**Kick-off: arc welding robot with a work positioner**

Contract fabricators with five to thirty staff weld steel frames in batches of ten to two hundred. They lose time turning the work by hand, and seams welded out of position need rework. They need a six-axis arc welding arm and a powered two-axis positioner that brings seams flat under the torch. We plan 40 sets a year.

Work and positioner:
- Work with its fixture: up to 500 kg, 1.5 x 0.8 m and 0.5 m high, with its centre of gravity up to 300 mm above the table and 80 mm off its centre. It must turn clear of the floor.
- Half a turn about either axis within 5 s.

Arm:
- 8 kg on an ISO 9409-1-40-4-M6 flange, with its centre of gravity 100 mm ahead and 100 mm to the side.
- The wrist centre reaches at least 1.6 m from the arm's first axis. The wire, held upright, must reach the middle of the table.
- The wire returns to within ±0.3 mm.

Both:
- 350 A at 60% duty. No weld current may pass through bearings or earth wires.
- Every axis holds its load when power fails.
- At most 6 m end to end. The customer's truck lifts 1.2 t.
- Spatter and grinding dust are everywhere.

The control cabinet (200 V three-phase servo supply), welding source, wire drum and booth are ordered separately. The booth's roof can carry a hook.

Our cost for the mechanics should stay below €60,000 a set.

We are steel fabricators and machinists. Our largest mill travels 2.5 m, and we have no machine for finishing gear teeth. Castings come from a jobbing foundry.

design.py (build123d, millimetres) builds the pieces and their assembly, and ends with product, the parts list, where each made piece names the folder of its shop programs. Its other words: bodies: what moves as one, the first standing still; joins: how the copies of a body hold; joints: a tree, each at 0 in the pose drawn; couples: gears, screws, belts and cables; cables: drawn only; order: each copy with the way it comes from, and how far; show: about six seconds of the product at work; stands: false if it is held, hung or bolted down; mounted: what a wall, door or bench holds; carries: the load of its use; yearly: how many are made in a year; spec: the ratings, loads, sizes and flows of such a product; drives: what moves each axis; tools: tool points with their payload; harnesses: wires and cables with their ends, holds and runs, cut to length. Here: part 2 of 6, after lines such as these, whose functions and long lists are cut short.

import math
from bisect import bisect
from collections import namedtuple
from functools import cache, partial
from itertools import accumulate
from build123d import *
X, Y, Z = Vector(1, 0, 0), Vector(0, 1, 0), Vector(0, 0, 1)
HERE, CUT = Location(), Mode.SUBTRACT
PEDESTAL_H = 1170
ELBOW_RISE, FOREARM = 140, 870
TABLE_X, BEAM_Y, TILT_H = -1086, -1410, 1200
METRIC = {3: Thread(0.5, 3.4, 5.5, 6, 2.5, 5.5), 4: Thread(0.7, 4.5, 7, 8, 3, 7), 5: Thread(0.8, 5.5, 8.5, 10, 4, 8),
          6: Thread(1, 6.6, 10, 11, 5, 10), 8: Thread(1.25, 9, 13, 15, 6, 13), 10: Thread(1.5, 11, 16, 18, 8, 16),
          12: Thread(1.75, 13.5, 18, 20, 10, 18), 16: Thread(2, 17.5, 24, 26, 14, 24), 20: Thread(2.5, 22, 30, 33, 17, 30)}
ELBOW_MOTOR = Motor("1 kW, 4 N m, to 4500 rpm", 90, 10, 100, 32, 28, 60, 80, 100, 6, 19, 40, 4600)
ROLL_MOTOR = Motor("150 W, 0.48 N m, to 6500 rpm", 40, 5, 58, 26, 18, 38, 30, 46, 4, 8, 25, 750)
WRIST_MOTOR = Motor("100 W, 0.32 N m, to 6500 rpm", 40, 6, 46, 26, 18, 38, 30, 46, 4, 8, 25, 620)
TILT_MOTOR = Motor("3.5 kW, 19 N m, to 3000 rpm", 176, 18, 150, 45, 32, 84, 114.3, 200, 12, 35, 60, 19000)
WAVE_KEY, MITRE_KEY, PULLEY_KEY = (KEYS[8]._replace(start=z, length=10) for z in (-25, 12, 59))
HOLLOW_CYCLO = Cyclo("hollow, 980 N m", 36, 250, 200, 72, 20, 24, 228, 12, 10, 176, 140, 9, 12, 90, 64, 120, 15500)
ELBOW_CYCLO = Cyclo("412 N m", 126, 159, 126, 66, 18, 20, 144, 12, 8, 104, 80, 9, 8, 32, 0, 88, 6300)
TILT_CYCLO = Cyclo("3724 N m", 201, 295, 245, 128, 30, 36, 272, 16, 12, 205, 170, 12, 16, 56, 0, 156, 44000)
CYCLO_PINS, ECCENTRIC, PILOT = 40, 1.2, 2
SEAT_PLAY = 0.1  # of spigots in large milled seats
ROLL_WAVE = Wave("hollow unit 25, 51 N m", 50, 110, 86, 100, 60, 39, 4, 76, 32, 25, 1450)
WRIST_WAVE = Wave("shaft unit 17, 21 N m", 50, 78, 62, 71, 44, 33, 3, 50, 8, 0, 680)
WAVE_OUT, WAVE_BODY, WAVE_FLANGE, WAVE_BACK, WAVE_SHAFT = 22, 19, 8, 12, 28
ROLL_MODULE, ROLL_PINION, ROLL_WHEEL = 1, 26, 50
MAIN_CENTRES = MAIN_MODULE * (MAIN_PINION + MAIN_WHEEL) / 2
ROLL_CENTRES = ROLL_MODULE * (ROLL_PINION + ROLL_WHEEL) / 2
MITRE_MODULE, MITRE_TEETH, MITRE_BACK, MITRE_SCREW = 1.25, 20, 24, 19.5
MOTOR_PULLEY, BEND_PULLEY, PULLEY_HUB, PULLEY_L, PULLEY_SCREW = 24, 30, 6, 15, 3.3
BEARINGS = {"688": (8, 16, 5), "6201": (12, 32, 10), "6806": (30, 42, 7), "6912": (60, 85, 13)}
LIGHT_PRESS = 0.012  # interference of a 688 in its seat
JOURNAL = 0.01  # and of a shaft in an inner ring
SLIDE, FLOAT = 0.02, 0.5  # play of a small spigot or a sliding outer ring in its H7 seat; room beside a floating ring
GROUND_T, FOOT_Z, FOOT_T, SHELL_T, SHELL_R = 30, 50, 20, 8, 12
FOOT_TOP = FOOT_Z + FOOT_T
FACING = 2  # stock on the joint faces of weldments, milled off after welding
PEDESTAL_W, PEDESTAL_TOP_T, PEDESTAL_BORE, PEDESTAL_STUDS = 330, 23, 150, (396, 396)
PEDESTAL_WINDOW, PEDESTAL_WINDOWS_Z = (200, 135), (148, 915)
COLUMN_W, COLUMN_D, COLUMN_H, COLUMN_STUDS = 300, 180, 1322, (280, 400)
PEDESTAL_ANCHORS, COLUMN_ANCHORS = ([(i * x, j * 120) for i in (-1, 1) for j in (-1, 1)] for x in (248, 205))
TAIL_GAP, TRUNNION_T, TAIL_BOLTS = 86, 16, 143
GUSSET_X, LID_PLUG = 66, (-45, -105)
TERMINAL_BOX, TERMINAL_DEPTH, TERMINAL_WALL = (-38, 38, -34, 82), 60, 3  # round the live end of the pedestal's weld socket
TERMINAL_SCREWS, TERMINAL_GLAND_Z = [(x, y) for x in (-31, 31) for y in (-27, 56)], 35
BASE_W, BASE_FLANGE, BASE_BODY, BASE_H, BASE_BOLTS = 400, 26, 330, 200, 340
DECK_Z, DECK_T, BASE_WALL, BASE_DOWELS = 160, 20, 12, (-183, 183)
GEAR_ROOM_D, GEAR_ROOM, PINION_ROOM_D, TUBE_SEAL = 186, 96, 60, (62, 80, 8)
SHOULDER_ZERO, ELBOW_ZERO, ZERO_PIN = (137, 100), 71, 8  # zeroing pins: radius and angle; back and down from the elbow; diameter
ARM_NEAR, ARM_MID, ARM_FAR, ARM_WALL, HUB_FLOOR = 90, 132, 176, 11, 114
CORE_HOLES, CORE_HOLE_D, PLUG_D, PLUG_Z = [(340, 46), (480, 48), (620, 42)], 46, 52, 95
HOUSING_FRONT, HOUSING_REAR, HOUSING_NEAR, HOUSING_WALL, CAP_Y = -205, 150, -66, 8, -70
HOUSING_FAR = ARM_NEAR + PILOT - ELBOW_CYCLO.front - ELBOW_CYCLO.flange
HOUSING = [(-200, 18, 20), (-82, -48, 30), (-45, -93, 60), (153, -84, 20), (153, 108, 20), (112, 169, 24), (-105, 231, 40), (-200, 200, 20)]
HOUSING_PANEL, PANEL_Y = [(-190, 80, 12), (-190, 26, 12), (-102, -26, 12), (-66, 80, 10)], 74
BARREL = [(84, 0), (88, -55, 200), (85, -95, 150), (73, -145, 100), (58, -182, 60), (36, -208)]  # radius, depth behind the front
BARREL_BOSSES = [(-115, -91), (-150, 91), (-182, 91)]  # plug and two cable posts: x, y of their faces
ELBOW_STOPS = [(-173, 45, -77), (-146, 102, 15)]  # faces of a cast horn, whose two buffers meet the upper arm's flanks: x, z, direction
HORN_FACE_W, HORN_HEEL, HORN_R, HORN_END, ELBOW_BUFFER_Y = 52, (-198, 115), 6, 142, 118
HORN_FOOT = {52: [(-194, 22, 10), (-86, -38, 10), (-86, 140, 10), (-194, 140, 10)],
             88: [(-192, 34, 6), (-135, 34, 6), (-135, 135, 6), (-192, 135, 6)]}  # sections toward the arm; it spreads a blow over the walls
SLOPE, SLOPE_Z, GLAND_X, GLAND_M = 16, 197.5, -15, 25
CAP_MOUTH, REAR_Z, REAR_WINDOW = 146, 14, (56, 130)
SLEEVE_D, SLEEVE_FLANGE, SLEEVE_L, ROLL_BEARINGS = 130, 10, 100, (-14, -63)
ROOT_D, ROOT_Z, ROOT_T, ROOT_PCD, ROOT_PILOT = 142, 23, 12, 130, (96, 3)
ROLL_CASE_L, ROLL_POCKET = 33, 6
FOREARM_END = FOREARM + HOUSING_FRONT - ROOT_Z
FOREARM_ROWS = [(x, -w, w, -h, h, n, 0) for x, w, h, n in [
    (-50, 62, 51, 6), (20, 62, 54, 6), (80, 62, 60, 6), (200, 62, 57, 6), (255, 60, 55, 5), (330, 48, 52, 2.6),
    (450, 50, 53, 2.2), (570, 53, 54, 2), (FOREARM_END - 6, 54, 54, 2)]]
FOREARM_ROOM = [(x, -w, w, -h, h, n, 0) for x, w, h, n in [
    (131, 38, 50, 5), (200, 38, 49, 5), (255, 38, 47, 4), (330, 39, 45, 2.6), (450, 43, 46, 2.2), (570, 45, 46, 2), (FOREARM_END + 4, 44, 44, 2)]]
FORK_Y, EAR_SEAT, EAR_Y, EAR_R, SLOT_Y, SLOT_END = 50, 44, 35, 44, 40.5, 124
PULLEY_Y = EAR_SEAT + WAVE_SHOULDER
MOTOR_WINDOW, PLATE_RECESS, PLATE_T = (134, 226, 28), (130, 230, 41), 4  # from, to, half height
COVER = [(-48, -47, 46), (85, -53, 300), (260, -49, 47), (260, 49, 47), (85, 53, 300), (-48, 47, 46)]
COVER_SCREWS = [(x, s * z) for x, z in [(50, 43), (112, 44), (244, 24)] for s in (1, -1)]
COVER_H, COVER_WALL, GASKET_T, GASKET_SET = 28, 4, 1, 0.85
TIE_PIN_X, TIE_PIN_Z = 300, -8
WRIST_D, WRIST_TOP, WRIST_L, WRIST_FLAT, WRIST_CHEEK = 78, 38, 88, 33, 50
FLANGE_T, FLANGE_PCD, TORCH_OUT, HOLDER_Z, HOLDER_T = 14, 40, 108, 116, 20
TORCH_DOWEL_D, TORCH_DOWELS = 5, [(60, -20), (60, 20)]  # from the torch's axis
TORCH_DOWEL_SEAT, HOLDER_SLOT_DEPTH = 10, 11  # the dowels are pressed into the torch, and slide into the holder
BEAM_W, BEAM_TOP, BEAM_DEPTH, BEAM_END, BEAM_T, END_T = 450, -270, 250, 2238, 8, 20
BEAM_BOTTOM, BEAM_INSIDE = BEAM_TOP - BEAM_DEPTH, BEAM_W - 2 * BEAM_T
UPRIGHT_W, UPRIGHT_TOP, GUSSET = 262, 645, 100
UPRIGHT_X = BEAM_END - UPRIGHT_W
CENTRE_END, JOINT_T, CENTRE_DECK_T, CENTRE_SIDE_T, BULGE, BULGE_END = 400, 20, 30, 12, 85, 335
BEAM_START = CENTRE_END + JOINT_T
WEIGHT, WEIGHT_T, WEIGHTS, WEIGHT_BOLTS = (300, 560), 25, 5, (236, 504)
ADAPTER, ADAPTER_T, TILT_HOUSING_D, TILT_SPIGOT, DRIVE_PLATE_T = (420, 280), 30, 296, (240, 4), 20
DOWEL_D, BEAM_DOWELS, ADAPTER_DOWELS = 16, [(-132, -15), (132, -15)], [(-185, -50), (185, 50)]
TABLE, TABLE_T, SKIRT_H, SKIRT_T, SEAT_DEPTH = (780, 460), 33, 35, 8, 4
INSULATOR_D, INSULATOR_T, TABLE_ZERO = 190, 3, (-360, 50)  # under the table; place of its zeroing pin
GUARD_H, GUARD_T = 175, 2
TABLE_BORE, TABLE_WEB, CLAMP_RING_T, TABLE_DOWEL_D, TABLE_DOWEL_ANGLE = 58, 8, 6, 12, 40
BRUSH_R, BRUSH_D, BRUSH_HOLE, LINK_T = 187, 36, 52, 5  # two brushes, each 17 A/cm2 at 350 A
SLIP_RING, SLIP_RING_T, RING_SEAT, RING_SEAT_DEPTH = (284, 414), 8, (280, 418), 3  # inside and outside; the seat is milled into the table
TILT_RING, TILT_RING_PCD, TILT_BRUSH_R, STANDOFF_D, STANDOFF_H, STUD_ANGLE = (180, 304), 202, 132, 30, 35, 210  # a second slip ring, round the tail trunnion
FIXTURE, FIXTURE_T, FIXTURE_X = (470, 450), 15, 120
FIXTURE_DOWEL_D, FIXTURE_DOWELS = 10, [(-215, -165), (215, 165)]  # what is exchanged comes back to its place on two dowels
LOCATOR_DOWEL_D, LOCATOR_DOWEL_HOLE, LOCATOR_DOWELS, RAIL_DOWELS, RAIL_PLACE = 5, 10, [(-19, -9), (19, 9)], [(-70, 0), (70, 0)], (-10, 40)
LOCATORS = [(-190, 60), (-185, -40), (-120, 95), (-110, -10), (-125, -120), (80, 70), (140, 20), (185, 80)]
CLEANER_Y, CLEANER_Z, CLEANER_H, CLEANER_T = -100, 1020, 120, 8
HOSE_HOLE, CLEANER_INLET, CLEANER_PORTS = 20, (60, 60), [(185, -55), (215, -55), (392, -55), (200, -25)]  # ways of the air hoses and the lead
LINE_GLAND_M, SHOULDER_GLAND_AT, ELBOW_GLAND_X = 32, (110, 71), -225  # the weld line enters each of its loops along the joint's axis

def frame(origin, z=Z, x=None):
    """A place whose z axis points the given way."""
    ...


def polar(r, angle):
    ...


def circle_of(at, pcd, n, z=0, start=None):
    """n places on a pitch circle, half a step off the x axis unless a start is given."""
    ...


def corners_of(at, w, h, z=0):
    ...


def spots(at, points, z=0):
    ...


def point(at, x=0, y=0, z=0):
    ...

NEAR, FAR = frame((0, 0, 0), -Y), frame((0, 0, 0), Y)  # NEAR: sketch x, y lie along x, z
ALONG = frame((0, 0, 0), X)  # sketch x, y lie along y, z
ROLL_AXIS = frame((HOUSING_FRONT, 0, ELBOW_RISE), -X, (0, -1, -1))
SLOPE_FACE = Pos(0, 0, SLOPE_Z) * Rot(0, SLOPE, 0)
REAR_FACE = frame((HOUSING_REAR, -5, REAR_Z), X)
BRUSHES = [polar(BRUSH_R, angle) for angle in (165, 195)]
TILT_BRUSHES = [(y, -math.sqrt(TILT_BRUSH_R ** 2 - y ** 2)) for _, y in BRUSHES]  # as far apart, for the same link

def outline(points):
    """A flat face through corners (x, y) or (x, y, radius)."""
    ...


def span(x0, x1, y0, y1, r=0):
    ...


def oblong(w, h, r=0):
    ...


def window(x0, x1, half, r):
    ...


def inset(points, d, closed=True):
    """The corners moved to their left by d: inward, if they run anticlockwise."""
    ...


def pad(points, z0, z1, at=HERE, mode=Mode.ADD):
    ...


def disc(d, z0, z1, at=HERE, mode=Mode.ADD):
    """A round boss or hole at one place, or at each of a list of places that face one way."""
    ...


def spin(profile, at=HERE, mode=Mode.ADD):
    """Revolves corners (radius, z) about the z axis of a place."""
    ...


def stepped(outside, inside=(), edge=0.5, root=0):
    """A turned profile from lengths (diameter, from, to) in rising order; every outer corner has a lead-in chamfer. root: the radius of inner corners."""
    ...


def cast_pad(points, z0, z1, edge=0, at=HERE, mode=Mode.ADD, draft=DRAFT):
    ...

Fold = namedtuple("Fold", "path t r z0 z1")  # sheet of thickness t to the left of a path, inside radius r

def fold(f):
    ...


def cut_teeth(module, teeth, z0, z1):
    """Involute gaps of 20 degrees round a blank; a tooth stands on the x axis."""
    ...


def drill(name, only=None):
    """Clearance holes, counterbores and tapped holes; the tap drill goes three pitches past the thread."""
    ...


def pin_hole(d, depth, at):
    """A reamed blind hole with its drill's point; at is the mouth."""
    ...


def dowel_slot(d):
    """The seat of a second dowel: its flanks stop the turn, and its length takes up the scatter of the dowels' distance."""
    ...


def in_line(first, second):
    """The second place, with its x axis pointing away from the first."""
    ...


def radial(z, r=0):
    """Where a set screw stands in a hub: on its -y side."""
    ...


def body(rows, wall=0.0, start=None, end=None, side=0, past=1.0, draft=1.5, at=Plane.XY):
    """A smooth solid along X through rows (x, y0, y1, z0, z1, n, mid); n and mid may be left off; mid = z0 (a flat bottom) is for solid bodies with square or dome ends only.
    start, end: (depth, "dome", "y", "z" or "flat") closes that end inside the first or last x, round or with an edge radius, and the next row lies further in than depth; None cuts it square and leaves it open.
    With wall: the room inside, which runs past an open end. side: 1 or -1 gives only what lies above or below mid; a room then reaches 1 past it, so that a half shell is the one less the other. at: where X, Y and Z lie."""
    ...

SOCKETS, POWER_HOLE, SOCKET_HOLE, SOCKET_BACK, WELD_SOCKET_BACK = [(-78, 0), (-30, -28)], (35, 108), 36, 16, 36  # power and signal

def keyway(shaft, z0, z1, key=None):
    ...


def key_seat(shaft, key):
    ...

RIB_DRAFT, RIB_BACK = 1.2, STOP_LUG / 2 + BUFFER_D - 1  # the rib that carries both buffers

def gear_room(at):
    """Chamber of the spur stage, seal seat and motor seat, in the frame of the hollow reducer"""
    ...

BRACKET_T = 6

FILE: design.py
# ================================================================ Elbow housing
ELBOW_FLOOR = ARM_NEAR + PILOT - ELBOW_CYCLO.length - 2
ELBOW_MOTOR_Y = ARM_NEAR + PILOT - ELBOW_CYCLO.back
HOUSING_ZERO = Pos(ELBOW_ZERO, HOUSING_FAR, -ELBOW_ZERO) * FAR
HORN_FACES = [Pos(x, z) * Rot(0, 0, angle) * Rot(0, 90 + RIB_DRAFT, 0) for x, z, angle in ELBOW_STOPS]
STOP_HORN = [*((*point(face, y=side * HORN_FACE_W / 2)[:2], HORN_R) for face in HORN_FACES for side in (-1, 1)), (*HORN_HEEL, HORN_R)]


@cache
def elbow_housing_skin():
    with BuildPart() as skin:
        cast_pad(HOUSING, 0, -HOUSING_NEAR, 12, NEAR, draft=1.5)
        cast_pad(HOUSING, 0, -HOUSING_FAR, 6, NEAR, draft=1.5)
        spin([(0, 0), *BARREL, (0, BARREL[-1][1])], ROLL_AXIS * Rot(0, 0, -45))
        spin([(0, 30), (87, 30), (86, -CAP_Y), (0, -CAP_Y)], NEAR)
        cast_pad(HOUSING_PANEL, 50, PANEL_Y, 4, NEAR, draft=5)
        for x, y in BARREL_BOSSES:
            spin([(0, -14), (21, -14), (16, 0, 2), (0, 0)], frame((x, y, ELBOW_RISE), Y * y))
        loft([NEAR * Pos(0, 0, -y) * outline(points) for y, points in HORN_FOOT.items()], ruled=True)
        cast_pad(STOP_HORN, 0, -HORN_END, 2, NEAR, draft=RIB_DRAFT)
    return skin.part


@cache
def elbow_housing_room():
    with BuildPart() as room:
        walls = inset(HOUSING, HOUSING_WALL + 4)
        cast_pad(walls, 0, -HOUSING_NEAR - HOUSING_WALL, 4, NEAR, draft=1)
        cast_pad(walls, 0, HOUSING_WALL - HOUSING_FAR, 4, NEAR, draft=1)
        spin([(0, ELBOW_MOTOR_Y - 2), (86, ELBOW_MOTOR_Y - 2, 4), (88, HOUSING_FAR), (0, HOUSING_FAR)], FAR, CUT)  # boss of the reducer
        spin([(0, -18), (13, -18, 3), (15, 0), (0, 0)], HOUSING_ZERO, CUT)
        spin([(0, 1), (61, 1), (61, -19), (72, -30), (72, -90), (65, -143), (48, -178), (0, -178)], ROLL_AXIS * Rot(0, 0, -45))
        disc(CAP_MOUTH - 6, 20, 1 - CAP_Y, NEAR)
    return room.part


def make_elbow_housing():
    with BuildPart() as housing:
        add(elbow_housing_skin())
        add(elbow_housing_room(), mode=CUT)
        pad(oblong(320, 140), 0, 10, SLOPE_FACE, CUT)
        pad(oblong(140, 260), 0, 10, REAR_FACE, CUT)
        pad(oblong(*REAR_WINDOW, 14), -14, 0, REAR_FACE, CUT)
        disc(SLEEVE_D + SEAT_PLAY, -24, 0, ROLL_AXIS, CUT)
        disc(ELBOW_CYCLO.body + SLIDE, ELBOW_FLOOR, HOUSING_FAR, FAR, CUT)  # middle of H7: it centres the reducer on the motor's pinion
        disc(ELBOW_MOTOR.spigot, ELBOW_MOTOR_Y, ELBOW_FLOOR, FAR, CUT)
        disc(CAP_MOUTH, CAP_Y, ELBOW_MOTOR_Y, FAR, CUT)
        disc(GLAND_M, -16, 0, SLOPE_FACE * Pos(GLAND_X, 0), CUT)
        pin_hole(ZERO_PIN, 10, HOUSING_ZERO)
        drill("Elbow housing")
    return housing.part


CAP_FLANGE, CAP_H = 7, 118
CAP_OUTSIDE = [(86, 0), (85.5, CAP_FLANGE), (75, CAP_FLANGE), (72, 72, 20), (46, CAP_H, 8), (0, CAP_H)]
CAP_INSIDE = [(0, CAP_H - 5), (43, CAP_H - 5, 4), (67, 71, 15), (70, 0)]


@cache
def motor_cap_shell():
    with BuildPart() as shell:
        spin(CAP_OUTSIDE + CAP_INSIDE)
        spin([(0, CAP_H - 1), (22, CAP_H - 1), (19, CAP_H + 2), (0, CAP_H + 2)])
    return shell.part


def make_motor_cap():
    with BuildPart() as cap:
        add(motor_cap_shell())
        drill("Motor cap")
    return cap.part


REAR_COVER, REAR_COVER_H, REAR_SCREWS, REAR_GLAND_Z, BRIDGE_T = (100, 180), 24, (78, 140), 48, 4


def make_rear_cover():
    with BuildPart() as cover:
        cast_pad(oblong(*REAR_COVER, 12), 0, REAR_COVER_H, 6)
        cast_pad(inset(oblong(*REAR_COVER, 12), 4), 0, REAR_COVER_H - 4, 3, mode=CUT)
        disc(16, 0, REAR_COVER_H - 3, corners_of(HERE, *REAR_SCREWS))
        disc(12.5, 0, REAR_COVER_H, Pos(0, REAR_GLAND_Z), CUT)
        drill("Rear cover")
    return cover.part


def make_plug_bridge():  # across the rear window, with slots for cable ties
    return plate("Plug bridge", oblong(84, 14, 4), BRIDGE_T, windows=[span(x - 2, x + 2, -3, 3, 1) for x in (-25.5, -8.5, 8.5, 25.5)])


POST_D, POST_WALL, POST_L = 18, 5, ARM_FAR + 4 - BARREL_BOSSES[1][1]


def make_cable_post():
    with BuildPart() as post:
        disc(POST_D, 0, POST_L)
        disc(POST_D - 2 * POST_WALL, 0, POST_L, mode=CUT)
    return post.part


def make_gland_plate():  # on the elbow's two cable posts
    end = BARREL_BOSSES[1][0] - ELBOW_GLAND_X + 13
    corners = [(-25, -25, 24), (22, -25, 20), (44, -13, 20), (end, -13, 12), (end, 13, 12), (44, 13, 20), (22, 25, 20), (-25, 25, 24)]
    return plate("Gland plate", corners, BRACKET_T, [(LINE_GLAND_M + 0.5, 0, 0)])


# ================================================================ Roll cartridge
SHAFT_END, NUT_W = WAVE_OUT - SLEEVE_L, 11
ROLL_SEAL, ROLL_THREAD = (70, 90, 10), (60, 2, 16)
ROLL_SHOULDERS = (ROLL_BEARINGS[1] + BEARINGS["6912"][2] + FLOAT, ROLL_BEARINGS[0] - FLOAT)  # both outer rings float: the reducer's crossed roller bearing locates the shaft
ROLL_SLEEVE = stepped([(124, -SLEEVE_L, -20), (SLEEVE_D - 0.04, -20, 0), (166, 0, SLEEVE_FLANGE)],
                      [(ROLL_WAVE.body, -SLEEVE_L, -64), (85 + SLIDE, -64, ROLL_SHOULDERS[0]), (79, *ROLL_SHOULDERS), (85 + SLIDE, ROLL_SHOULDERS[1], 0), (ROLL_SEAL[1], 0, SLEEVE_FLANGE)])
ROLL_SHAFT = stepped([(60 + JOURNAL, SHAFT_END, -1), (67, -1, -FLOAT), (ROLL_SEAL[0], -FLOAT, 11), (ROOT_D, 11, ROOT_Z), (ROOT_PILOT[0] - SEAT_PLAY, ROOT_Z, ROOT_Z + ROOT_PILOT[1])],
                     [(26, SHAFT_END, SHAFT_END + 8), (48, SHAFT_END + 8, ROOT_Z + ROOT_PILOT[1])])
ROOT_DOWEL, ROLL_ZERO = circle_of(HERE, ROOT_PCD, 2, start=45)  # the zeroing pin goes through both flanges into the sleeve
ROLL_SPACER = stepped([(67, 0, 36)], [(60.2, 0, 36)])
ROLL_CASE = stepped([(122, 0, ROLL_CASE_L)], [(ROLL_WAVE.spigot, 0, 23), (22, 23, ROLL_CASE_L)])
ROLL_LINER = stepped([(21, -66, -10), (21.9, -10, 0), (35.5, 0, 3)], [(17, -66, 3)])


def roll_gear_blank(stock=0):
    return stepped([(42, 0, 8), (ROLL_MODULE * (ROLL_WHEEL + 2), 8, 16)], [(ROLL_WAVE.shaft - 2 * stock, 0, 16)], 0.3, 1)


def roll_pinion_blank(stock=0):
    return stepped([(18, 0, 8), (ROLL_MODULE * (ROLL_PINION + 2), 8, 17)], [(ROLL_MOTOR.shaft - 2 * stock, 0, 17)], 0.3, 1)


def make_roll_sleeve():
    with BuildPart() as sleeve:
        spin(ROLL_SLEEVE)
        pin_hole(5, 6, ROLL_ZERO * Pos(0, 0, SLEEVE_FLANGE))
        drill("Roll sleeve")
    return sleeve.part


def make_roll_shaft():
    with BuildPart() as shaft:
        spin(ROLL_SHAFT)
        disc(5, ROOT_Z - ROOT_T, ROOT_Z, [ROOT_DOWEL, ROLL_ZERO], CUT)
        drill("Roll shaft")
    return shaft.part


def make_roll_spacer():
    with BuildPart() as spacer:
        spin(ROLL_SPACER)
    return spacer.part


def make_roll_gear_case():
    with BuildPart() as case:
        spin(ROLL_CASE)
        disc(ROLL_MOTOR.spigot, ROLL_POCKET, ROLL_CASE_L, Pos(ROLL_CENTRES, 0), CUT)
        drill("Roll gear case")
    return case.part


def make_roll_gear():
    with BuildPart() as gear:
        spin(roll_gear_blank())
        cut_teeth(ROLL_MODULE, ROLL_WHEEL, 8, 16)
        keyway(ROLL_WAVE.shaft, 0, 16, WAVE_KEY)
        disc(4, 0, 21, radial(4), CUT)
    return gear.part


def make_roll_pinion():
    with BuildPart() as pinion:
        spin(roll_pinion_blank())
        cut_teeth(ROLL_MODULE, ROLL_PINION, 8, 17)
        keyway(ROLL_MOTOR.shaft, 0, 17)
        disc(4, 0, 9, radial(4), CUT)
    return pinion.part


def make_roll_liner():
    with BuildPart() as liner:
        spin(ROLL_LINER)
        drill("Roll liner")
    return liner.part


# ================================================================ Forearm and wrist
ROOT_NECK, ROOT_GROOVE = 111, 8  # leaves the flange's screws a way of 19 for the driver
BEND_RANGE, SCALLOP_D, SCALLOP_WALL = 150, 68, 6  # hollows behind the fork, where flange and tool lie at the ends of the bend
BEND_ZERO, TWIST_ZERO, WRIST_PIN = NEAR * Pos(0, -44), 70, 4  # zeroing pins of bend and twist


def scallops(d):
    for side in (1, -1):
        disc(d, 105, 230, Rot(0, 270 + side * BEND_RANGE, 0) * Rot(0, 0, 90), CUT)


@cache
def forearm_room():
    with BuildPart() as room:
        add(body(FOREARM_ROOM))
        scallops(SCALLOP_D + 2 * SCALLOP_WALL)
    return room.part


@cache
def forearm_skin():
    with BuildPart() as skin:
        add(body(FOREARM_ROWS, start=(50, "y")))
        scallops(SCALLOP_D)
        disc(ROOT_D, FOREARM_END - ROOT_T, FOREARM_END, ALONG)
        spin([(0, -30), (52, -30), (ROOT_NECK / 2, -ROOT_GROOVE), (ROOT_NECK / 2, 0), (0, 0)], Pos(FOREARM_END - ROOT_T, 0) * ALONG * Rot(0, 0, 90))
    return skin.part


@cache
def fork_slot():
    with BuildPart() as slot:
        pad(span(-70, SLOT_END, -SLOT_Y, SLOT_Y, 8), -75, 75)
        for side in (NEAR, FAR):
            spin([(0, EAR_Y), (EAR_R - 2, EAR_Y), (EAR_R + 2, SLOT_Y + 1), (0, SLOT_Y + 1)], side, CUT)
    return slot.part


def make_forearm():
    with BuildPart() as forearm:
        add(forearm_skin())
        add([forearm_room(), fork_slot()], mode=CUT)
        for side in (NEAR, FAR):
            pad(span(-60, 340, -70, 70), FORK_Y, 70, side, CUT)
            pad(window(*MOTOR_WINDOW, 6), 20, FORK_Y, side, CUT)
            pad(window(*PLATE_RECESS, 20), FORK_Y - PLATE_T, FORK_Y, side, CUT)
            disc(WRIST_WAVE.body, 30, FORK_Y, side, CUT)
            disc(WRIST_WAVE.od + 1, EAR_SEAT, FORK_Y, side, CUT)
        disc(5, FOREARM_END - ROOT_T, FOREARM_END, circle_of(ALONG, ROOT_PCD, 2, start=0), CUT)
        disc(ROOT_PILOT[0], FOREARM_END - ROOT_PILOT[1] - 1, FOREARM_END, ALONG, CUT)
        disc(WRIST_PIN, EAR_Y, FORK_Y, BEND_ZERO, CUT)
        disc(6, -60, 60, Pos(TIE_PIN_X, 0, TIE_PIN_Z) * FAR, CUT)
        drill("Forearm")
    return forearm.part


@cache
def wrist_cover_skin():
    with BuildPart() as skin:
        cast_pad(COVER, 0, COVER_H - 6, 8, draft=3)
        cast_pad(span(-32, 232, -31, 31, 30), COVER_H - 9, COVER_H, 3, draft=20)
        cast_pad(span(45, 190, -8, 8, 7.9), COVER_H + 0.5, COVER_H - 1, mode=CUT, draft=20)  # recess for the type label
    return skin.part


@cache
def wrist_cover_shell():
    with BuildPart() as shell:
        add(wrist_cover_skin())
        cast_pad(inset(COVER, COVER_WALL + 1), 0, COVER_H - 6 - COVER_WALL, 4, mode=CUT, draft=3)
        cast_pad(span(-27, 227, -26, 26, 25), COVER_H - 12, COVER_H - COVER_WALL - 1, 2, mode=CUT, draft=15)
        for at in spots(HERE, COVER_SCREWS):
            spin([(0, 0), (6, 0), (6.5, COVER_H - 9), (0, COVER_H - 9)], at)
    return shell.part


def make_wrist_cover():
    with BuildPart() as cover:
        add(wrist_cover_shell())
        drill("Wrist cover")
    return cover.part


def make_cover_gasket():
    with BuildPart() as gasket:
        pad(COVER, 0, GASKET_T)
        pad(inset(COVER, COVER_WALL + 1), 0, GASKET_T, mode=CUT)
        disc(12, 0, GASKET_T, spots(HERE, COVER_SCREWS))
        disc(2 * WRIST_PIN, 0, GASKET_T, circle_of(HERE, 2 * BEND_ZERO.position.length, 2))  # either way up, a tab shuts the bend's zeroing hole
        disc(METRIC[4].clear, 0, GASKET_T, spots(HERE, COVER_SCREWS), CUT)
    return gasket.part


def make_motor_plate():
    with BuildPart() as plate:
        pad(oblong(78, 46, 20), 0, PLATE_T)
        disc(WRIST_MOTOR.spigot + 0.3, 0, PLATE_T, mode=CUT)
        for x in (-34, 34):  # slots, to tension the belt
            pad(oblong(4.5, 7.5, 2.25), 0, PLATE_T, Pos(x, 0), CUT)
        drill("Bend motor plate")
    return plate.part


TWIST_BEARING = (MITRE_BACK, MITRE_BACK + BEARINGS["6201"][2])  # against a shoulder, which sets the mitre gear's distance
TWIST_SEAT, TWIST_BACK = BEARINGS["6201"][1] + SLIDE, WRIST_L + WAVE_FLANGE - WAVE_BACK
WRIST_BODY = [(13.75, 0), (13.75, -MITRE_BACK), (TWIST_SEAT / 2, -MITRE_BACK), (TWIST_SEAT / 2, -40), (16.2, -41), (16.2, 5 - WRIST_L),
              (WRIST_WAVE.spigot / 2, 5 - WRIST_L), (WRIST_WAVE.spigot / 2, 0.5 - WRIST_L),
              (WRIST_WAVE.spigot / 2 + 0.5, -WRIST_L), (WRIST_D / 2, -WRIST_L), (WRIST_D / 2, WRIST_TOP, 16), (0, WRIST_TOP), (0, 0)]
TWIST_SLEEVE = stepped([(31.9, TWIST_BEARING[1], TWIST_BACK)], [(27.5, TWIST_BEARING[1], TWIST_BACK)], 0.3)  # from the outer ring to the reducer; faced to suit
WRIST_SEAT, WRIST_WEB, MITRE_ROOM = EAR_SEAT - WAVE_OUT, 5, 39
TRUNNION_D, TRUNNION_FOOT, TRUNNION_TOP, TRUNNION_PCD, EAR_BEARING = 58, 27, 31, 49, (36, 43)
BEARING_CAP = stepped([(WRIST_WAVE.body - 0.03, EAR_BEARING[0], EAR_SEAT), (WRIST_WAVE.od, EAR_SEAT, EAR_SEAT + WAVE_FLANGE)],
                      [(BEARINGS["6806"][1] + SLIDE, EAR_BEARING[0], EAR_BEARING[1] + FLOAT), (39, EAR_BEARING[1] + FLOAT, 45), (27, 45, EAR_SEAT + WAVE_FLANGE)], 0.3)
TRUNNION = stepped([(MITRE_ROOM - SLIDE, MITRE_BACK, TRUNNION_FOOT), (TRUNNION_D, TRUNNION_FOOT, TRUNNION_TOP), (33.5, TRUNNION_TOP, EAR_BEARING[0]),
                    (BEARINGS["6806"][0] + JOURNAL, *EAR_BEARING), (26, EAR_BEARING[1], PULLEY_Y)],
                   [(16 - LIGHT_PRESS, MITRE_BACK, MITRE_BACK + 5), (13, MITRE_BACK + 5, PULLEY_Y - 5), (16 - LIGHT_PRESS, PULLEY_Y - 5, PULLEY_Y)], 0.3)
CROSS_SHAFT = stepped([(8, 10, MITRE_BACK + 5), (10, MITRE_BACK + 5, PULLEY_Y - 5), (8, PULLEY_Y - 5, PULLEY_Y + PULLEY_L)], edge=0.3)
TWIST_SHAFT = stepped([(8, 10, MITRE_BACK), (12 + JOURNAL, *TWIST_BEARING), (16, TWIST_BEARING[1], TWIST_BACK - 2)], [(0, 10, 64), (WRIST_WAVE.shaft, 64, TWIST_BACK - 2)], 0.3)
TWIST_KEYWAY = (70, TWIST_BACK - 2)  # DIN 6885, open to the end: the reducer's key slides in, is shut in by the wall, and passes no thrust
TOOL_FLANGE = stepped([(50, -PILOT, FLANGE_T)], [(WRIST_WAVE.out, -PILOT, 0), (16, 0, FLANGE_T - 6), (25, FLANGE_T - 6, FLANGE_T)])  # ISO 9409-1-40-4-M6
TOOL_ADAPTER_T, STEM_D, TOOL_SLOT_DEPTH = 20, 25, 8  # takes the breakaway's stem
TOOL_ADAPTER = stepped([(24.97, -4, 0), (56, 0, TOOL_ADAPTER_T)], [(16, -4, 4), (STEM_D, 4, TOOL_ADAPTER_T)])
FLANGE_ZERO, WRIST_ZERO = frame((-25, 0, FLANGE_T / 2), -X), frame((-WRIST_D / 2, 0, -TWIST_ZERO), -X)  # a gauge with two pins lines these up


def make_wrist_body():
    with BuildPart() as wrist:
        spin(WRIST_BODY)
        for side in (1, -1):
            pad(span(-50, 50, side * WRIST_FLAT, side * 50), -WRIST_CHEEK, 50, mode=CUT)
        disc(WRIST_WAVE.body + 3, WRIST_SEAT + PILOT, WRIST_FLAT, FAR, CUT)
        disc(WRIST_WAVE.out, WRIST_SEAT, WRIST_FLAT, FAR, CUT)
        disc(MITRE_ROOM, WRIST_WEB - WRIST_SEAT, WRIST_FLAT, NEAR, CUT)
        disc(TRUNNION_D + 2, TRUNNION_FOOT, WRIST_FLAT, NEAR, CUT)
        for at in (BEND_ZERO * Pos(0, 0, WRIST_FLAT), WRIST_ZERO):
            pin_hole(WRIST_PIN, 6, at)
        drill("Wrist body")
    return wrist.part


def make_wrist_trunnion():
    with BuildPart() as trunnion:
        spin(TRUNNION)
        drill("Wrist trunnion")
    return trunnion.part


def make_bearing_cap():
    with BuildPart() as cap:
        spin(BEARING_CAP)
        drill("Bearing cap")
    return cap.part


def make_cross_shaft():
    with BuildPart() as shaft:
        spin(CROSS_SHAFT)
        key_seat(8, MITRE_KEY)
        key_seat(8, PULLEY_KEY)
    return shaft.part


def make_twist_shaft():
    with BuildPart() as shaft:
        spin(TWIST_SHAFT)
        key_seat(8, MITRE_KEY)
        keyway(WRIST_WAVE.shaft, *TWIST_KEYWAY, WAVE_KEY)
    return shaft.part


def make_twist_sleeve():
    with BuildPart() as sleeve:
        spin(TWIST_SLEEVE)
    return sleeve.part


FLANGE_DOWEL_D, FLANGE_DOWEL = 6, Pos(FLANGE_PCD / 2, 0)


def make_tool_flange():
    with BuildPart() as flange:
        spin(TOOL_FLANGE)
        disc(FLANGE_DOWEL_D, -PILOT, FLANGE_T, FLANGE_DOWEL, CUT)  # dowel, 6 H7
        pin_hole(WRIST_PIN, 6, FLANGE_ZERO)
        drill("Tool flange")
    return flange.part


def make_tool_adapter():
    with BuildPart() as adapter:
        spin(TOOL_ADAPTER)
        pad(dowel_slot(FLANGE_DOWEL_D), 0, TOOL_SLOT_DEPTH, FLANGE_DOWEL, CUT)  # the spigot centres the adapter, the dowel only clocks it
        drill("Tool adapter")
    return adapter.part


HOLDER = [(42, -42, 40), (42, 42, 40), (-30, 42, 40), (-70, 24, 6), (-70, -24, 6), (-30, -42, 40)]
HOLDER_BORE, HOLDER_DOWELS = 56, spots(Pos(-TORCH_OUT, 0), TORCH_DOWELS, HOLDER_T)


def make_torch_holder():
    with BuildPart() as holder:
        pad(HOLDER, 0, HOLDER_T)
        disc(HOLDER_BORE, 0, HOLDER_T, mode=CUT)
        disc(TORCH_DOWEL_D + SLIDE, -HOLDER_T, 0, HOLDER_DOWELS[0], CUT)
        pad(dowel_slot(TORCH_DOWEL_D), -HOLDER_SLOT_DEPTH, 0, in_line(*HOLDER_DOWELS), CUT)
        drill("Torch holder")
    return holder.part


# ================================================================ Feeder bracket and hose saddle
FEEDER_Y = 42


def make_feeder_foot():
    with BuildPart() as foot:
        pad(span(12, 130, -42, FEEDER_Y + 14, 6), 0, BRACKET_T)
        drill("Feeder foot")
    return foot.part


def make_feeder_cheek():
    with BuildPart() as cheek:
        pad([(20, BRACKET_T), (190, BRACKET_T, 10), (190, 80, 20), (125, 110, 20), (115, 200, 12), (10, 200, 12)], 0, BRACKET_T)
        drill("Feeder cheek")
    return cheek.part


SADDLE_R, SADDLE_ARC, SADDLE_BORE, SADDLE_EYE, CONDUIT_D, SUPPLY_D = 150, 56, 27, 38, 14, 12


def make_hose_saddle():
    with BuildPart() as saddle:
        with BuildSketch(Plane(Rot(0, 0, 90 - SADDLE_ARC / 2) * NEAR)):
            with Locations((SADDLE_R, 0)):
                Circle(19)
                Circle(SADDLE_BORE / 2, mode=CUT)
        revolve(axis=Axis.Z, revolution_arc=SADDLE_ARC)
        pad([(-30, SADDLE_R + 14), (30, SADDLE_R + 14), (0, SADDLE_R + SADDLE_EYE + 20, 10)], -3, 3)
        disc(10, -3, 3, Pos(0, SADDLE_R + SADDLE_EYE), CUT)
    return saddle.part


# ================================================================ Pedestal, columns and torch cleaner
def plate(name, points, t, bores=(), windows=()):
    """A flat plate with round bores (d, x, y), windows and its screw holes."""
    with BuildPart() as flat:
        pad(points, 0, t)
        for d, x, y in bores:
            disc(d, 0, t, Pos(x, y), CUT)
        for corners in windows:
            pad(corners, 0, t, mode=CUT)
        drill(name)
    return flat.part


def flat_ring(name, inside, outside, t):
    with BuildPart() as flat:
        disc(outside, 0, t)
        disc(inside, 0, t, mode=CUT)
        drill(name)
    return flat.part


def channel(w, d, height):
    """Half of a box column; its web looks toward -y."""
    return Fold([(-w / 2, 0), (-w / 2, -d / 2), (w / 2, -d / 2), (w / 2, 0)], SHELL_T, SHELL_R, 0, height - FOOT_TOP)


PEDESTAL_SHELL = channel(PEDESTAL_W, PEDESTAL_W, PEDESTAL_H - PEDESTAL_TOP_T)
COLUMN_SHELL = channel(COLUMN_W, COLUMN_D, COLUMN_H)
COLUMN_AXIS = frame((0, -COLUMN_D / 2, TILT_H - FOOT_TOP), -Y)
COLUMN_SOCKETS_AT = [Pos(x, 400 - TILT_H) for x in (0, 70)]  # power and signal
RETURN_AT = frame((-COLUMN_W / 2, -36, TILT_H - FOOT_TOP - 150), -X)  # weld sockets

SUPPLY_AT = frame((0, -PEDESTAL_W / 2, PEDESTAL_WINDOWS_Z[0] - FOOT_TOP), -Y)


def make_pedestal_ground_plate():
    return plate("Pedestal ground plate", oblong(550, 520, 20), GROUND_T, [(METRIC[20].clear, *at) for at in PEDESTAL_ANCHORS])


def make_pedestal_foot():
    return plate("Pedestal foot", oblong(450, 450, 15), FOOT_T, [(200, 0, 0)])


def make_pedestal_shell():
    with BuildPart() as shell:
        fold(PEDESTAL_SHELL)
        for z in PEDESTAL_WINDOWS_Z:
            pad(oblong(*PEDESTAL_WINDOW, 16), -SHELL_T, 0, frame((0, -PEDESTAL_W / 2, z - FOOT_TOP), -Y), CUT)
        disc(HOSE_HOLE, -SHELL_T, 0, Pos(PEDESTAL_W / 2, CLEANER_Y, CLEANER_Z - FOOT_TOP) * ALONG * Pos(*CLEANER_INLET), CUT)
        disc(8, -SHELL_T, 0, corners_of(frame((87, -PEDESTAL_W / 2, 1044 - FOOT_TOP), -Y), 42, 26), CUT)  # for a second air unit
        drill("Pedestal front shell")
    return shell.part


def make_pedestal_back():
    return folded("Pedestal rear shell", PEDESTAL_SHELL, [(SOCKET_HOLE, SUPPLY_AT), (HOSE_HOLE, SUPPLY_AT * Pos(70, 0)), (12, frame((PEDESTAL_W / 2, -130, 982 - FOOT_TOP), X))])


TERMINAL_GLAND = Pos(0, TERMINAL_BOX[3], TERMINAL_GLAND_Z) * FAR


def make_terminal_box():  # its floor sits on the socket's barrel and covers the steel wall
    with BuildPart() as box:
        pad(span(*TERMINAL_BOX, 7), 0, TERMINAL_DEPTH)
        pad(inset(span(*TERMINAL_BOX, 7), TERMINAL_WALL), TERMINAL_WALL, TERMINAL_DEPTH, mode=CUT)
        disc(11, 0, TERMINAL_DEPTH, spots(HERE, TERMINAL_SCREWS))
        disc(SOCKET_HOLE - 0.5, 0, TERMINAL_WALL, mode=CUT)
        disc(GLAND_M + 0.5, -TERMINAL_WALL, 0, TERMINAL_GLAND, CUT)
        drill("Terminal box")
    return box.part


def make_terminal_lid():
    return plate("Terminal lid", span(*TERMINAL_BOX, 7), TERMINAL_WALL)


def make_pedestal_top():
    return plate("Pedestal top", oblong(BASE_W, BASE_W, 40), PEDESTAL_TOP_T, [(PEDESTAL_BORE, 0, 0), *((12, x, 0) for x in BASE_DOWELS)])


def make_column_ground_plate():
    return plate("Column ground plate", oblong(480, 490, 20), GROUND_T, [(METRIC[20].clear, *at) for at in COLUMN_ANCHORS])


def make_column_foot():
    return plate("Column foot", oblong(340, 460, 15), FOOT_T)


def make_column_gusset():
    return plate("Column gusset", [(0, 0), (78, 0), (78, 30), (10, 900), (0, 900)], SHELL_T, [(26, 38, 130)])


def make_column_lid():
    return plate("Column lid", oblong(COLUMN_D, COLUMN_W, SHELL_R + SHELL_T), SHELL_T, [(CORE_HOLE_D, *LID_PLUG)])


def make_tail_shell():
    with BuildPart() as shell:
        fold(COLUMN_SHELL)
        disc(70, -SHELL_T, 0, COLUMN_AXIS, CUT)
        disc(SOCKET_HOLE, -SHELL_T, 0, RETURN_AT, CUT)
        disc(BRUSH_HOLE, -SHELL_T, 0, spots(COLUMN_AXIS, TILT_BRUSHES), CUT)
        drill("Tail shell")
    return shell.part


def make_drive_shell():
    with BuildPart() as shell:
        fold(COLUMN_SHELL)
        pad(oblong(184, 184, 10), -SHELL_T, 0, COLUMN_AXIS, CUT)
        drill("Drive shell")
    return shell.part


def make_column_back():
    with BuildPart() as shell:
        fold(COLUMN_SHELL)
        pad(span(-95, 95, -190, 96, 10), -SHELL_T, 0, COLUMN_AXIS, CUT)
        disc(SOCKET_HOLE, -SHELL_T, 0, [COLUMN_AXIS * at for at in COLUMN_SOCKETS_AT], CUT)
        drill("Column back")
    return shell.part


def make_column_cover():
    with BuildPart() as cover:
        pad(span(-116, 116, -205, 111, 14), 0, 4)
        cast_pad(span(-98, 98, -193, 99, 20), 4, 64, 12)
        cast_pad(span(-95, 95, -190, 96, 17), 0, 61, 9, mode=CUT)
        drill("Column cover")
    return cover.part


CLEANER_ARM = Fold([(0, 120), (0, 0), (420, 0)], CLEANER_T, SHELL_R, 0, CLEANER_H)
CLEANER_CASE = Fold([(42, -2), (62, -2), (62, -120), (338, -120), (338, -2), (358, -2)], 2, 2, 0, 150)
CLEANER_HOOD = Fold([(CLEANER_T + 2, 94), (CLEANER_T + 2, 206), (-160, 206), (-160, 136)], 2, 2, 42, 422)
CLEANER_TRAY = Fold([(-150, 0), (0, 0), (0, 32)], 4, 4, 366, 590)


def folded(name, f, bores=()):
    with BuildPart() as sheet:
        fold(f)
        for d, at in bores:
            disc(d, -f.t, 0, at, CUT)
        drill(name)
    return sheet.part


def make_cleaner_arm():
    return folded("Cleaner arm", CLEANER_ARM, [(HOSE_HOLE, at) for at in (ALONG * Pos(*CLEANER_INLET, CLEANER_T), *spots(FAR, CLEANER_PORTS, CLEANER_T))])


def make_cleaner_case():
    return folded("Cleaner case", CLEANER_CASE, [(24, frame((215, -120, 112), -Y))])


def make_cleaner_hood():
    return folded("Cleaner hood", CLEANER_HOOD, [(40, frame((-55, 206, 200), Y))])  # the nozzle's way in


def make_cleaner_tray():
    return folded("Cleaner tray", CLEANER_TRAY)


# ================================================================ Beam
PIPE_D, PIPE_WALL, PIPE_START, PIPE_L = 50, 2.4, CENTRE_END - 40, 1640  # plastic conduit through the beam
BEAM_CABLE_HOLE, CENTRE_CABLE_HOLE, TRUNNION_SEAT, END_SEAT_H = PIPE_D + 0.4, PIPE_D + 6, 70, 290
HAND_HOLE, HAND_HOLE_Z, CLIP_BAR, CLIP_BAR_T = (240, 200), -320, (BEAM_END - 140, 0, -250), 12  # in the upright's back
STUD_AT, STUD_HOLE = Pos(*polar(TILT_RING_PCD / 2, STUD_ANGLE)), 26


def make_beam_side():
    corners = [(BEAM_START, BEAM_BOTTOM), (BEAM_END, BEAM_BOTTOM), (BEAM_END, UPRIGHT_TOP), (UPRIGHT_X, UPRIGHT_TOP),
               (UPRIGHT_X, BEAM_TOP + GUSSET), (UPRIGHT_X - GUSSET, BEAM_TOP), (BEAM_START, BEAM_TOP)]
    return plate("Beam side", corners, BEAM_T, [(28, UPRIGHT_X - 28, BEAM_TOP + 28)])


def make_beam_top():
    return plate("Beam top", window(0, UPRIGHT_X - BEAM_START, BEAM_INSIDE / 2, 0), BEAM_T)


def make_beam_bottom():
    return plate("Beam bottom", window(0, BEAM_END - END_T - BEAM_START, BEAM_INSIDE / 2, 0), BEAM_T)


def make_beam_diaphragm():
    return plate("Beam diaphragm", oblong(BEAM_INSIDE, BEAM_DEPTH - 2 * BEAM_T, 15), BEAM_T, [(BEAM_CABLE_HOLE, 0, 0)])


def make_beam_flange():
    return plate("Beam flange", oblong(BEAM_W, BEAM_DEPTH), JOINT_T, [(BEAM_CABLE_HOLE, 0, 0), *((DOWEL_D, *at) for at in BEAM_DOWELS)])


def make_upright_front():
    return plate("Upright front", span(-BEAM_INSIDE / 2, BEAM_INSIDE / 2, BEAM_BOTTOM + BEAM_T, UPRIGHT_TOP), BEAM_T,
                 [(BEAM_CABLE_HOLE, 0, BEAM_TOP - BEAM_DEPTH / 2)])


def make_upright_back():
    with BuildPart() as back:
        pad(span(-BEAM_INSIDE / 2, BEAM_INSIDE / 2, BEAM_BOTTOM, UPRIGHT_TOP), 0, END_T + FACING)
        pad(oblong(BEAM_W, END_SEAT_H), END_T, END_T + FACING, mode=CUT)
        disc(TRUNNION_SEAT, 0, END_T, mode=CUT)
        disc(STUD_HOLE, 0, END_T, STUD_AT, CUT)
        disc(DOWEL_D, 0, END_T, spots(HERE, ADAPTER_DOWELS), CUT)
        pad(oblong(*HAND_HOLE, 40), 0, END_T + FACING, Pos(0, HAND_HOLE_Z), CUT)
        drill("Tail upright back")
        drill("Drive upright back", 16)
    return back.part


def make_hand_hole_cover():
    return plate("Hand hole cover", oblong(HAND_HOLE[0] + 40, HAND_HOLE[1] + 40, 15), 2)


def make_clip_bar():
    return plate("Clip bar", oblong(BEAM_INSIDE, 25), CLIP_BAR_T)


def make_beam_conduit():
    with BuildPart() as pipe:
        disc(PIPE_D, 0, PIPE_L)
        disc(PIPE_D - 2 * PIPE_WALL, 0, PIPE_L, mode=CUT)
    return pipe.part


def make_weight():
    with BuildPart() as weight:
        pad(oblong(*WEIGHT, 12), 0, WEIGHT_T)
        disc(METRIC[16].clear, 0, WEIGHT_T, corners_of(HERE, *WEIGHT_BOLTS), CUT)
    return weight.part


def make_upright_cap():
    """A plate of the counterweights' shape, welded on."""
    return make_weight()


TAIL_TRUNNION = stepped([(TRUNNION_SEAT - SEAT_PLAY, -8, 0), (170, 0, TRUNNION_T), (60, TRUNNION_T, 100)], [(44, -8, 100)], 1)  # shaft for a UCF212
TRUNNION_LINER = [(22.04, -24, 0.9), (22.04, 100), (28, 100), (28, 105, 1), (20, 105, 4), (20, -24, 0.9)]
TILT_SEAT = TILT_CYCLO.back - TILT_CYCLO.front - TILT_CYCLO.flange
TILT_FLOOR = TILT_CYCLO.back - TILT_CYCLO.length - 2
TILT_HOUSING = stepped([(TILT_SPIGOT[0] - SEAT_PLAY, 0, TILT_SPIGOT[1]), (TILT_HOUSING_D, TILT_SPIGOT[1], TILT_SEAT)],
                       [(TILT_MOTOR.spigot, 0, TILT_FLOOR), (TILT_CYCLO.body, TILT_FLOOR, TILT_SEAT)], 1)
TILT_DOWELS = [(side * TILT_CYCLO.pcd / 2, 0) for side in (1, -1)]


def make_tail_trunnion():
    with BuildPart() as trunnion:
        spin(TAIL_TRUNNION)
        drill("Tail trunnion")
    return trunnion.part


def make_trunnion_liner():
    with BuildPart() as liner:
        spin(TRUNNION_LINER)
    return liner.part


# The weld return crosses the tilt axis by a slip ring, so that no weld cable twists there; a stud leads it through the upright's back
STUD_D, STUD_END = 20, -END_T - 15
RETURN_STUD = stepped([(STUD_D, STUD_END, STANDOFF_H)], edge=0.3)
RETURN_BUSH = stepped([(STUD_HOLE - 0.4, -END_T - 6, 0), (STANDOFF_D, 0, STANDOFF_H - 0.2)], [(STUD_D + 0.2, -END_T - 6, STANDOFF_H - 0.2)])


def make_tilt_slip_ring():
    return flat_ring("Tilt slip ring", *TILT_RING, SLIP_RING_T)


def make_return_stud():
    with BuildPart() as bar:
        spin(RETURN_STUD)
        drill("Return stud")
    return bar.part


def make_return_bush():
    with BuildPart() as bush:
        spin(RETURN_BUSH)
    return bush.part


def make_drive_plate():
    corners = [(-120, -300, 10), (120, -300, 10), (158, -120, 40), (158, 158, 60), (-158, 158, 60), (-158, -120, 40)]
    return plate("Drive plate", corners, DRIVE_PLATE_T, [(TILT_SPIGOT[0] + SEAT_PLAY, 0, 0), *((12, *at) for at in TILT_DOWELS)])


def make_tilt_housing():
    with BuildPart() as housing:
        spin(TILT_HOUSING)
        for at in flipped(spots(HERE, TILT_DOWELS, TILT_SPIGOT[1])):
            pin_hole(12, 22, at)
        drill("Tilt housing")
    return housing.part


def make_tilt_adapter():
    with BuildPart() as adapter:
        pad(oblong(*ADAPTER, 30), 0, ADAPTER_T)
        disc(DOWEL_D, 0, ADAPTER_T, spots(HERE, ADAPTER_DOWELS), CUT)
        disc(TILT_CYCLO.out + SEAT_PLAY, ADAPTER_T - PILOT, ADAPTER_T, mode=CUT)
        drill("Tilt adapter")
    return adapter.part


# ================================================================ Centre housing and table
CENTRE_H = BEAM_DEPTH - CENTRE_DECK_T
GUARD_FOOT = CENTRE_END - 28
GUARD = Fold([(-CENTRE_END - 4, 0), (-GUARD_FOOT, 0), (-BULGE_END, GUARD_T - BULGE), (BULGE_END, GUARD_T - BULGE), (GUARD_FOOT, 0), (CENTRE_END + 4, 0)], GUARD_T, 2, -GUARD_H, 0)
TABLE_CASE = [(-135, -120, 30), (135, -120, 30), (182, -70, 20), (182, 70, 20), (135, 120, 30), (-135, 120, 30)]
TABLE_CASE_TOP = SEAT_DEPTH - CENTRE_DECK_T - HOLLOW_CYCLO.front - HOLLOW_CYCLO.flange
TABLE_CASE_DOWELS = [(-120, 60), (130, -80)]
DECK_END = CENTRE_END - 3


def make_centre_deck():
    half = [(-DECK_END, -BEAM_W / 2), (-GUARD_FOOT, -BEAM_W / 2), (-BULGE_END, -BEAM_W / 2 - BULGE),
            (BULGE_END, -BEAM_W / 2 - BULGE), (GUARD_FOOT, -BEAM_W / 2), (DECK_END, -BEAM_W / 2)]
    with BuildPart() as deck:
        pad(half + [(-x, -y) for x, y in half], 0, CENTRE_DECK_T)
        disc(HOLLOW_CYCLO.body + SEAT_PLAY, 0, CENTRE_DECK_T, mode=CUT)
        disc(HOLLOW_CYCLO.od + 4, CENTRE_DECK_T - SEAT_DEPTH, CENTRE_DECK_T, mode=CUT)
        disc(8, 0, CENTRE_DECK_T, spots(HERE, [*TABLE_CASE_DOWELS, TABLE_ZERO]), CUT)
        disc(BRUSH_HOLE, 0, CENTRE_DECK_T, spots(HERE, BRUSHES), CUT)
        drill("Centre deck")
    return deck.part


def make_centre_end():
    return plate("Centre end", span(-BEAM_W / 2, BEAM_W / 2, -BEAM_DEPTH / 2, CENTRE_H - BEAM_DEPTH / 2), JOINT_T,
                 [(CENTRE_CABLE_HOLE, 0, 0), *((DOWEL_D, *at) for at in BEAM_DOWELS)])


def make_centre_side():
    return plate("Centre side", oblong(2 * (CENTRE_END - JOINT_T), CENTRE_H), CENTRE_SIDE_T, windows=[span(-220, 220, -50, 70, 40)])


def make_guard():
    return folded("Guard", GUARD)


def make_table_gear_case():
    with BuildPart() as case:
        pad(TABLE_CASE, -HOLLOW_CYCLO.back, TABLE_CASE_TOP)
        gear_room(HERE)
        disc(HOLLOW_CYCLO.body + 1, -HOLLOW_CYCLO.length - 1, TABLE_CASE_TOP, mode=CUT)
        disc(PINION_ROOM_D, -HOLLOW_CYCLO.length, TABLE_CASE_TOP, Pos(MAIN_CENTRES, 0), CUT)
        disc(8, -HOLLOW_CYCLO.back, TABLE_CASE_TOP, spots(HERE, TABLE_CASE_DOWELS), CUT)
        drill("Table gear case")
    return case.part


# The table is insulated from its reducer, so that no weld current passes a bearing. Its web lies between two laminate discs, under a steel ring.
# Nine M12 of class 8.8, tightened to 70 N m on conical washers that follow the laminate's set, give 35 kN each: 30 MPa on the laminate, and 3300 N m by friction.
TABLE_BOLTS, TABLE_DOWELS = circle_of(HERE, HOLLOW_CYCLO.out_pcd, HOLLOW_CYCLO.out_n), circle_of(HERE, HOLLOW_CYCLO.out_pcd, 3, start=TABLE_DOWEL_ANGLE)
BUSH_D, DOWEL_BUSH_D, BUSH_L, WEB_TOP = 16, 18, TABLE_WEB - 0.5, PILOT + TABLE_WEB
INSULATOR = stepped([(INSULATOR_D, -PILOT, INSULATOR_T)], [(HOLLOW_CYCLO.out, -PILOT, 0), (TABLE_BORE - 2, 0, INSULATOR_T)], 0.8)
INSULATING_BUSH = stepped([(BUSH_D - 0.2, 0, BUSH_L)], [(12.5, 0, BUSH_L)], 0.3)
DOWEL_BUSH = stepped([(DOWEL_BUSH_D + 0.06, 0, BUSH_L)], [(TABLE_DOWEL_D + SLIDE, 0, BUSH_L)])


def make_table_insulator():
    with BuildPart() as insulator:
        spin(INSULATOR)
        disc(METRIC[HOLLOW_CYCLO.out_m].clear, 0, INSULATOR_T, TABLE_BOLTS + TABLE_DOWELS, CUT)
    return insulator.part


def make_insulating_bush():
    with BuildPart() as bush:
        spin(INSULATING_BUSH)
    return bush.part


def make_dowel_bush():
    with BuildPart() as bush:
        spin(DOWEL_BUSH)
    return bush.part


def make_table_clamp_ring():
    return flat_ring("Table clamp ring", 100, HOLLOW_CYCLO.out - 1, CLAMP_RING_T)


def make_brush_link():
    return plate("Brush link", oblong(40, 140, 10), LINK_T)


def make_table_plate():
    """The top and the slip ring's seat are milled. Both pass the weld current: under fixture and ring they stay bare of paint, and get contact grease."""
    with BuildPart() as table:
        pad(oblong(*TABLE), 0, TABLE_T)
        disc(INSULATOR_D + SEAT_PLAY, 0, PILOT, mode=CUT)
        disc(INSULATOR_D + SEAT_PLAY, WEB_TOP, TABLE_T, mode=CUT)
        spin(span(RING_SEAT[0] / 2, RING_SEAT[1] / 2, 0, RING_SEAT_DEPTH), mode=CUT)
        disc(TABLE_BORE, 0, TABLE_T, mode=CUT)
        disc(BUSH_D, 0, TABLE_T, TABLE_BOLTS, CUT)
        disc(DOWEL_BUSH_D, 0, TABLE_T, TABLE_DOWELS, CUT)
        disc(ZERO_PIN, 0, TABLE_T, Pos(*TABLE_ZERO), CUT)
        for at in spots(Pos(FIXTURE_X, 0, TABLE_T), FIXTURE_DOWELS):
            pin_hole(FIXTURE_DOWEL_D, 2 * FIXTURE_DOWEL_D, at)
        drill("Table plate")
    return table.part


def make_long_skirt():
    return plate("Long skirt", oblong(TABLE[0] - 2 * SKIRT_T, SKIRT_H), SKIRT_T, windows=[span(112, 151, -9, 9, 2)])


def make_short_skirt():
    return plate("Short skirt", oblong(TABLE[1], SKIRT_H), SKIRT_T)


def make_slip_ring():
    return flat_ring("Slip ring", *SLIP_RING, SLIP_RING_T)


# ================================================================ Fixture
FIXTURE_POST = stepped([(64, 0, 50), (28, 50, 165), (16, 165, 172)], edge=1)
LOCATOR, RAIL = (50, 30, 45), (220, 20, 25)
LOCATOR_PINS = [(x + dx, y + dy) for places, dowels in ((LOCATORS, LOCATOR_DOWELS), ([RAIL_PLACE], RAIL_DOWELS)) for x, y in places for dx, dy in dowels]
FIXTURE_BORES = [(FIXTURE_DOWEL_D, *at) for at in FIXTURE_DOWELS] + [(LOCATOR_DOWEL_D, *at) for at in LOCATOR_PINS]
STAND, STAND_T = [(-42, 0), (42, 0), (42, 40), (14, 82), (-14, 82), (-42, 40)], 20


def make_fixture_plate():
    return plate("Fixture plate", oblong(*FIXTURE, 8), FIXTURE_T, FIXTURE_BORES)


def make_fixture_post():
    with BuildPart() as post:
        spin(FIXTURE_POST)
        drill("Fixture post")
    return post.part


def dowelled_block(name, size, holes):
    with BuildPart() as block:
        pad(oblong(*size[:2]), 0, size[2])
        hole, slot = flipped(spots(HERE, holes))
        pin_hole(LOCATOR_DOWEL_D + SLIDE, LOCATOR_DOWEL_HOLE, hole)
        pad(dowel_slot(LOCATOR_DOWEL_D), -LOCATOR_DOWEL_HOLE, 0, in_line(hole, slot), CUT)
        drill(name)
    return block.part


def make_locator_block():
    return dowelled_block("Locator block", LOCATOR, LOCATOR_DOWELS)


def make_fixture_rail():
    return dowelled_block("Fixture rail", RAIL, RAIL_DOWELS)


def make_clamp_stand():
    return plate("Clamp stand", STAND, STAND_T)
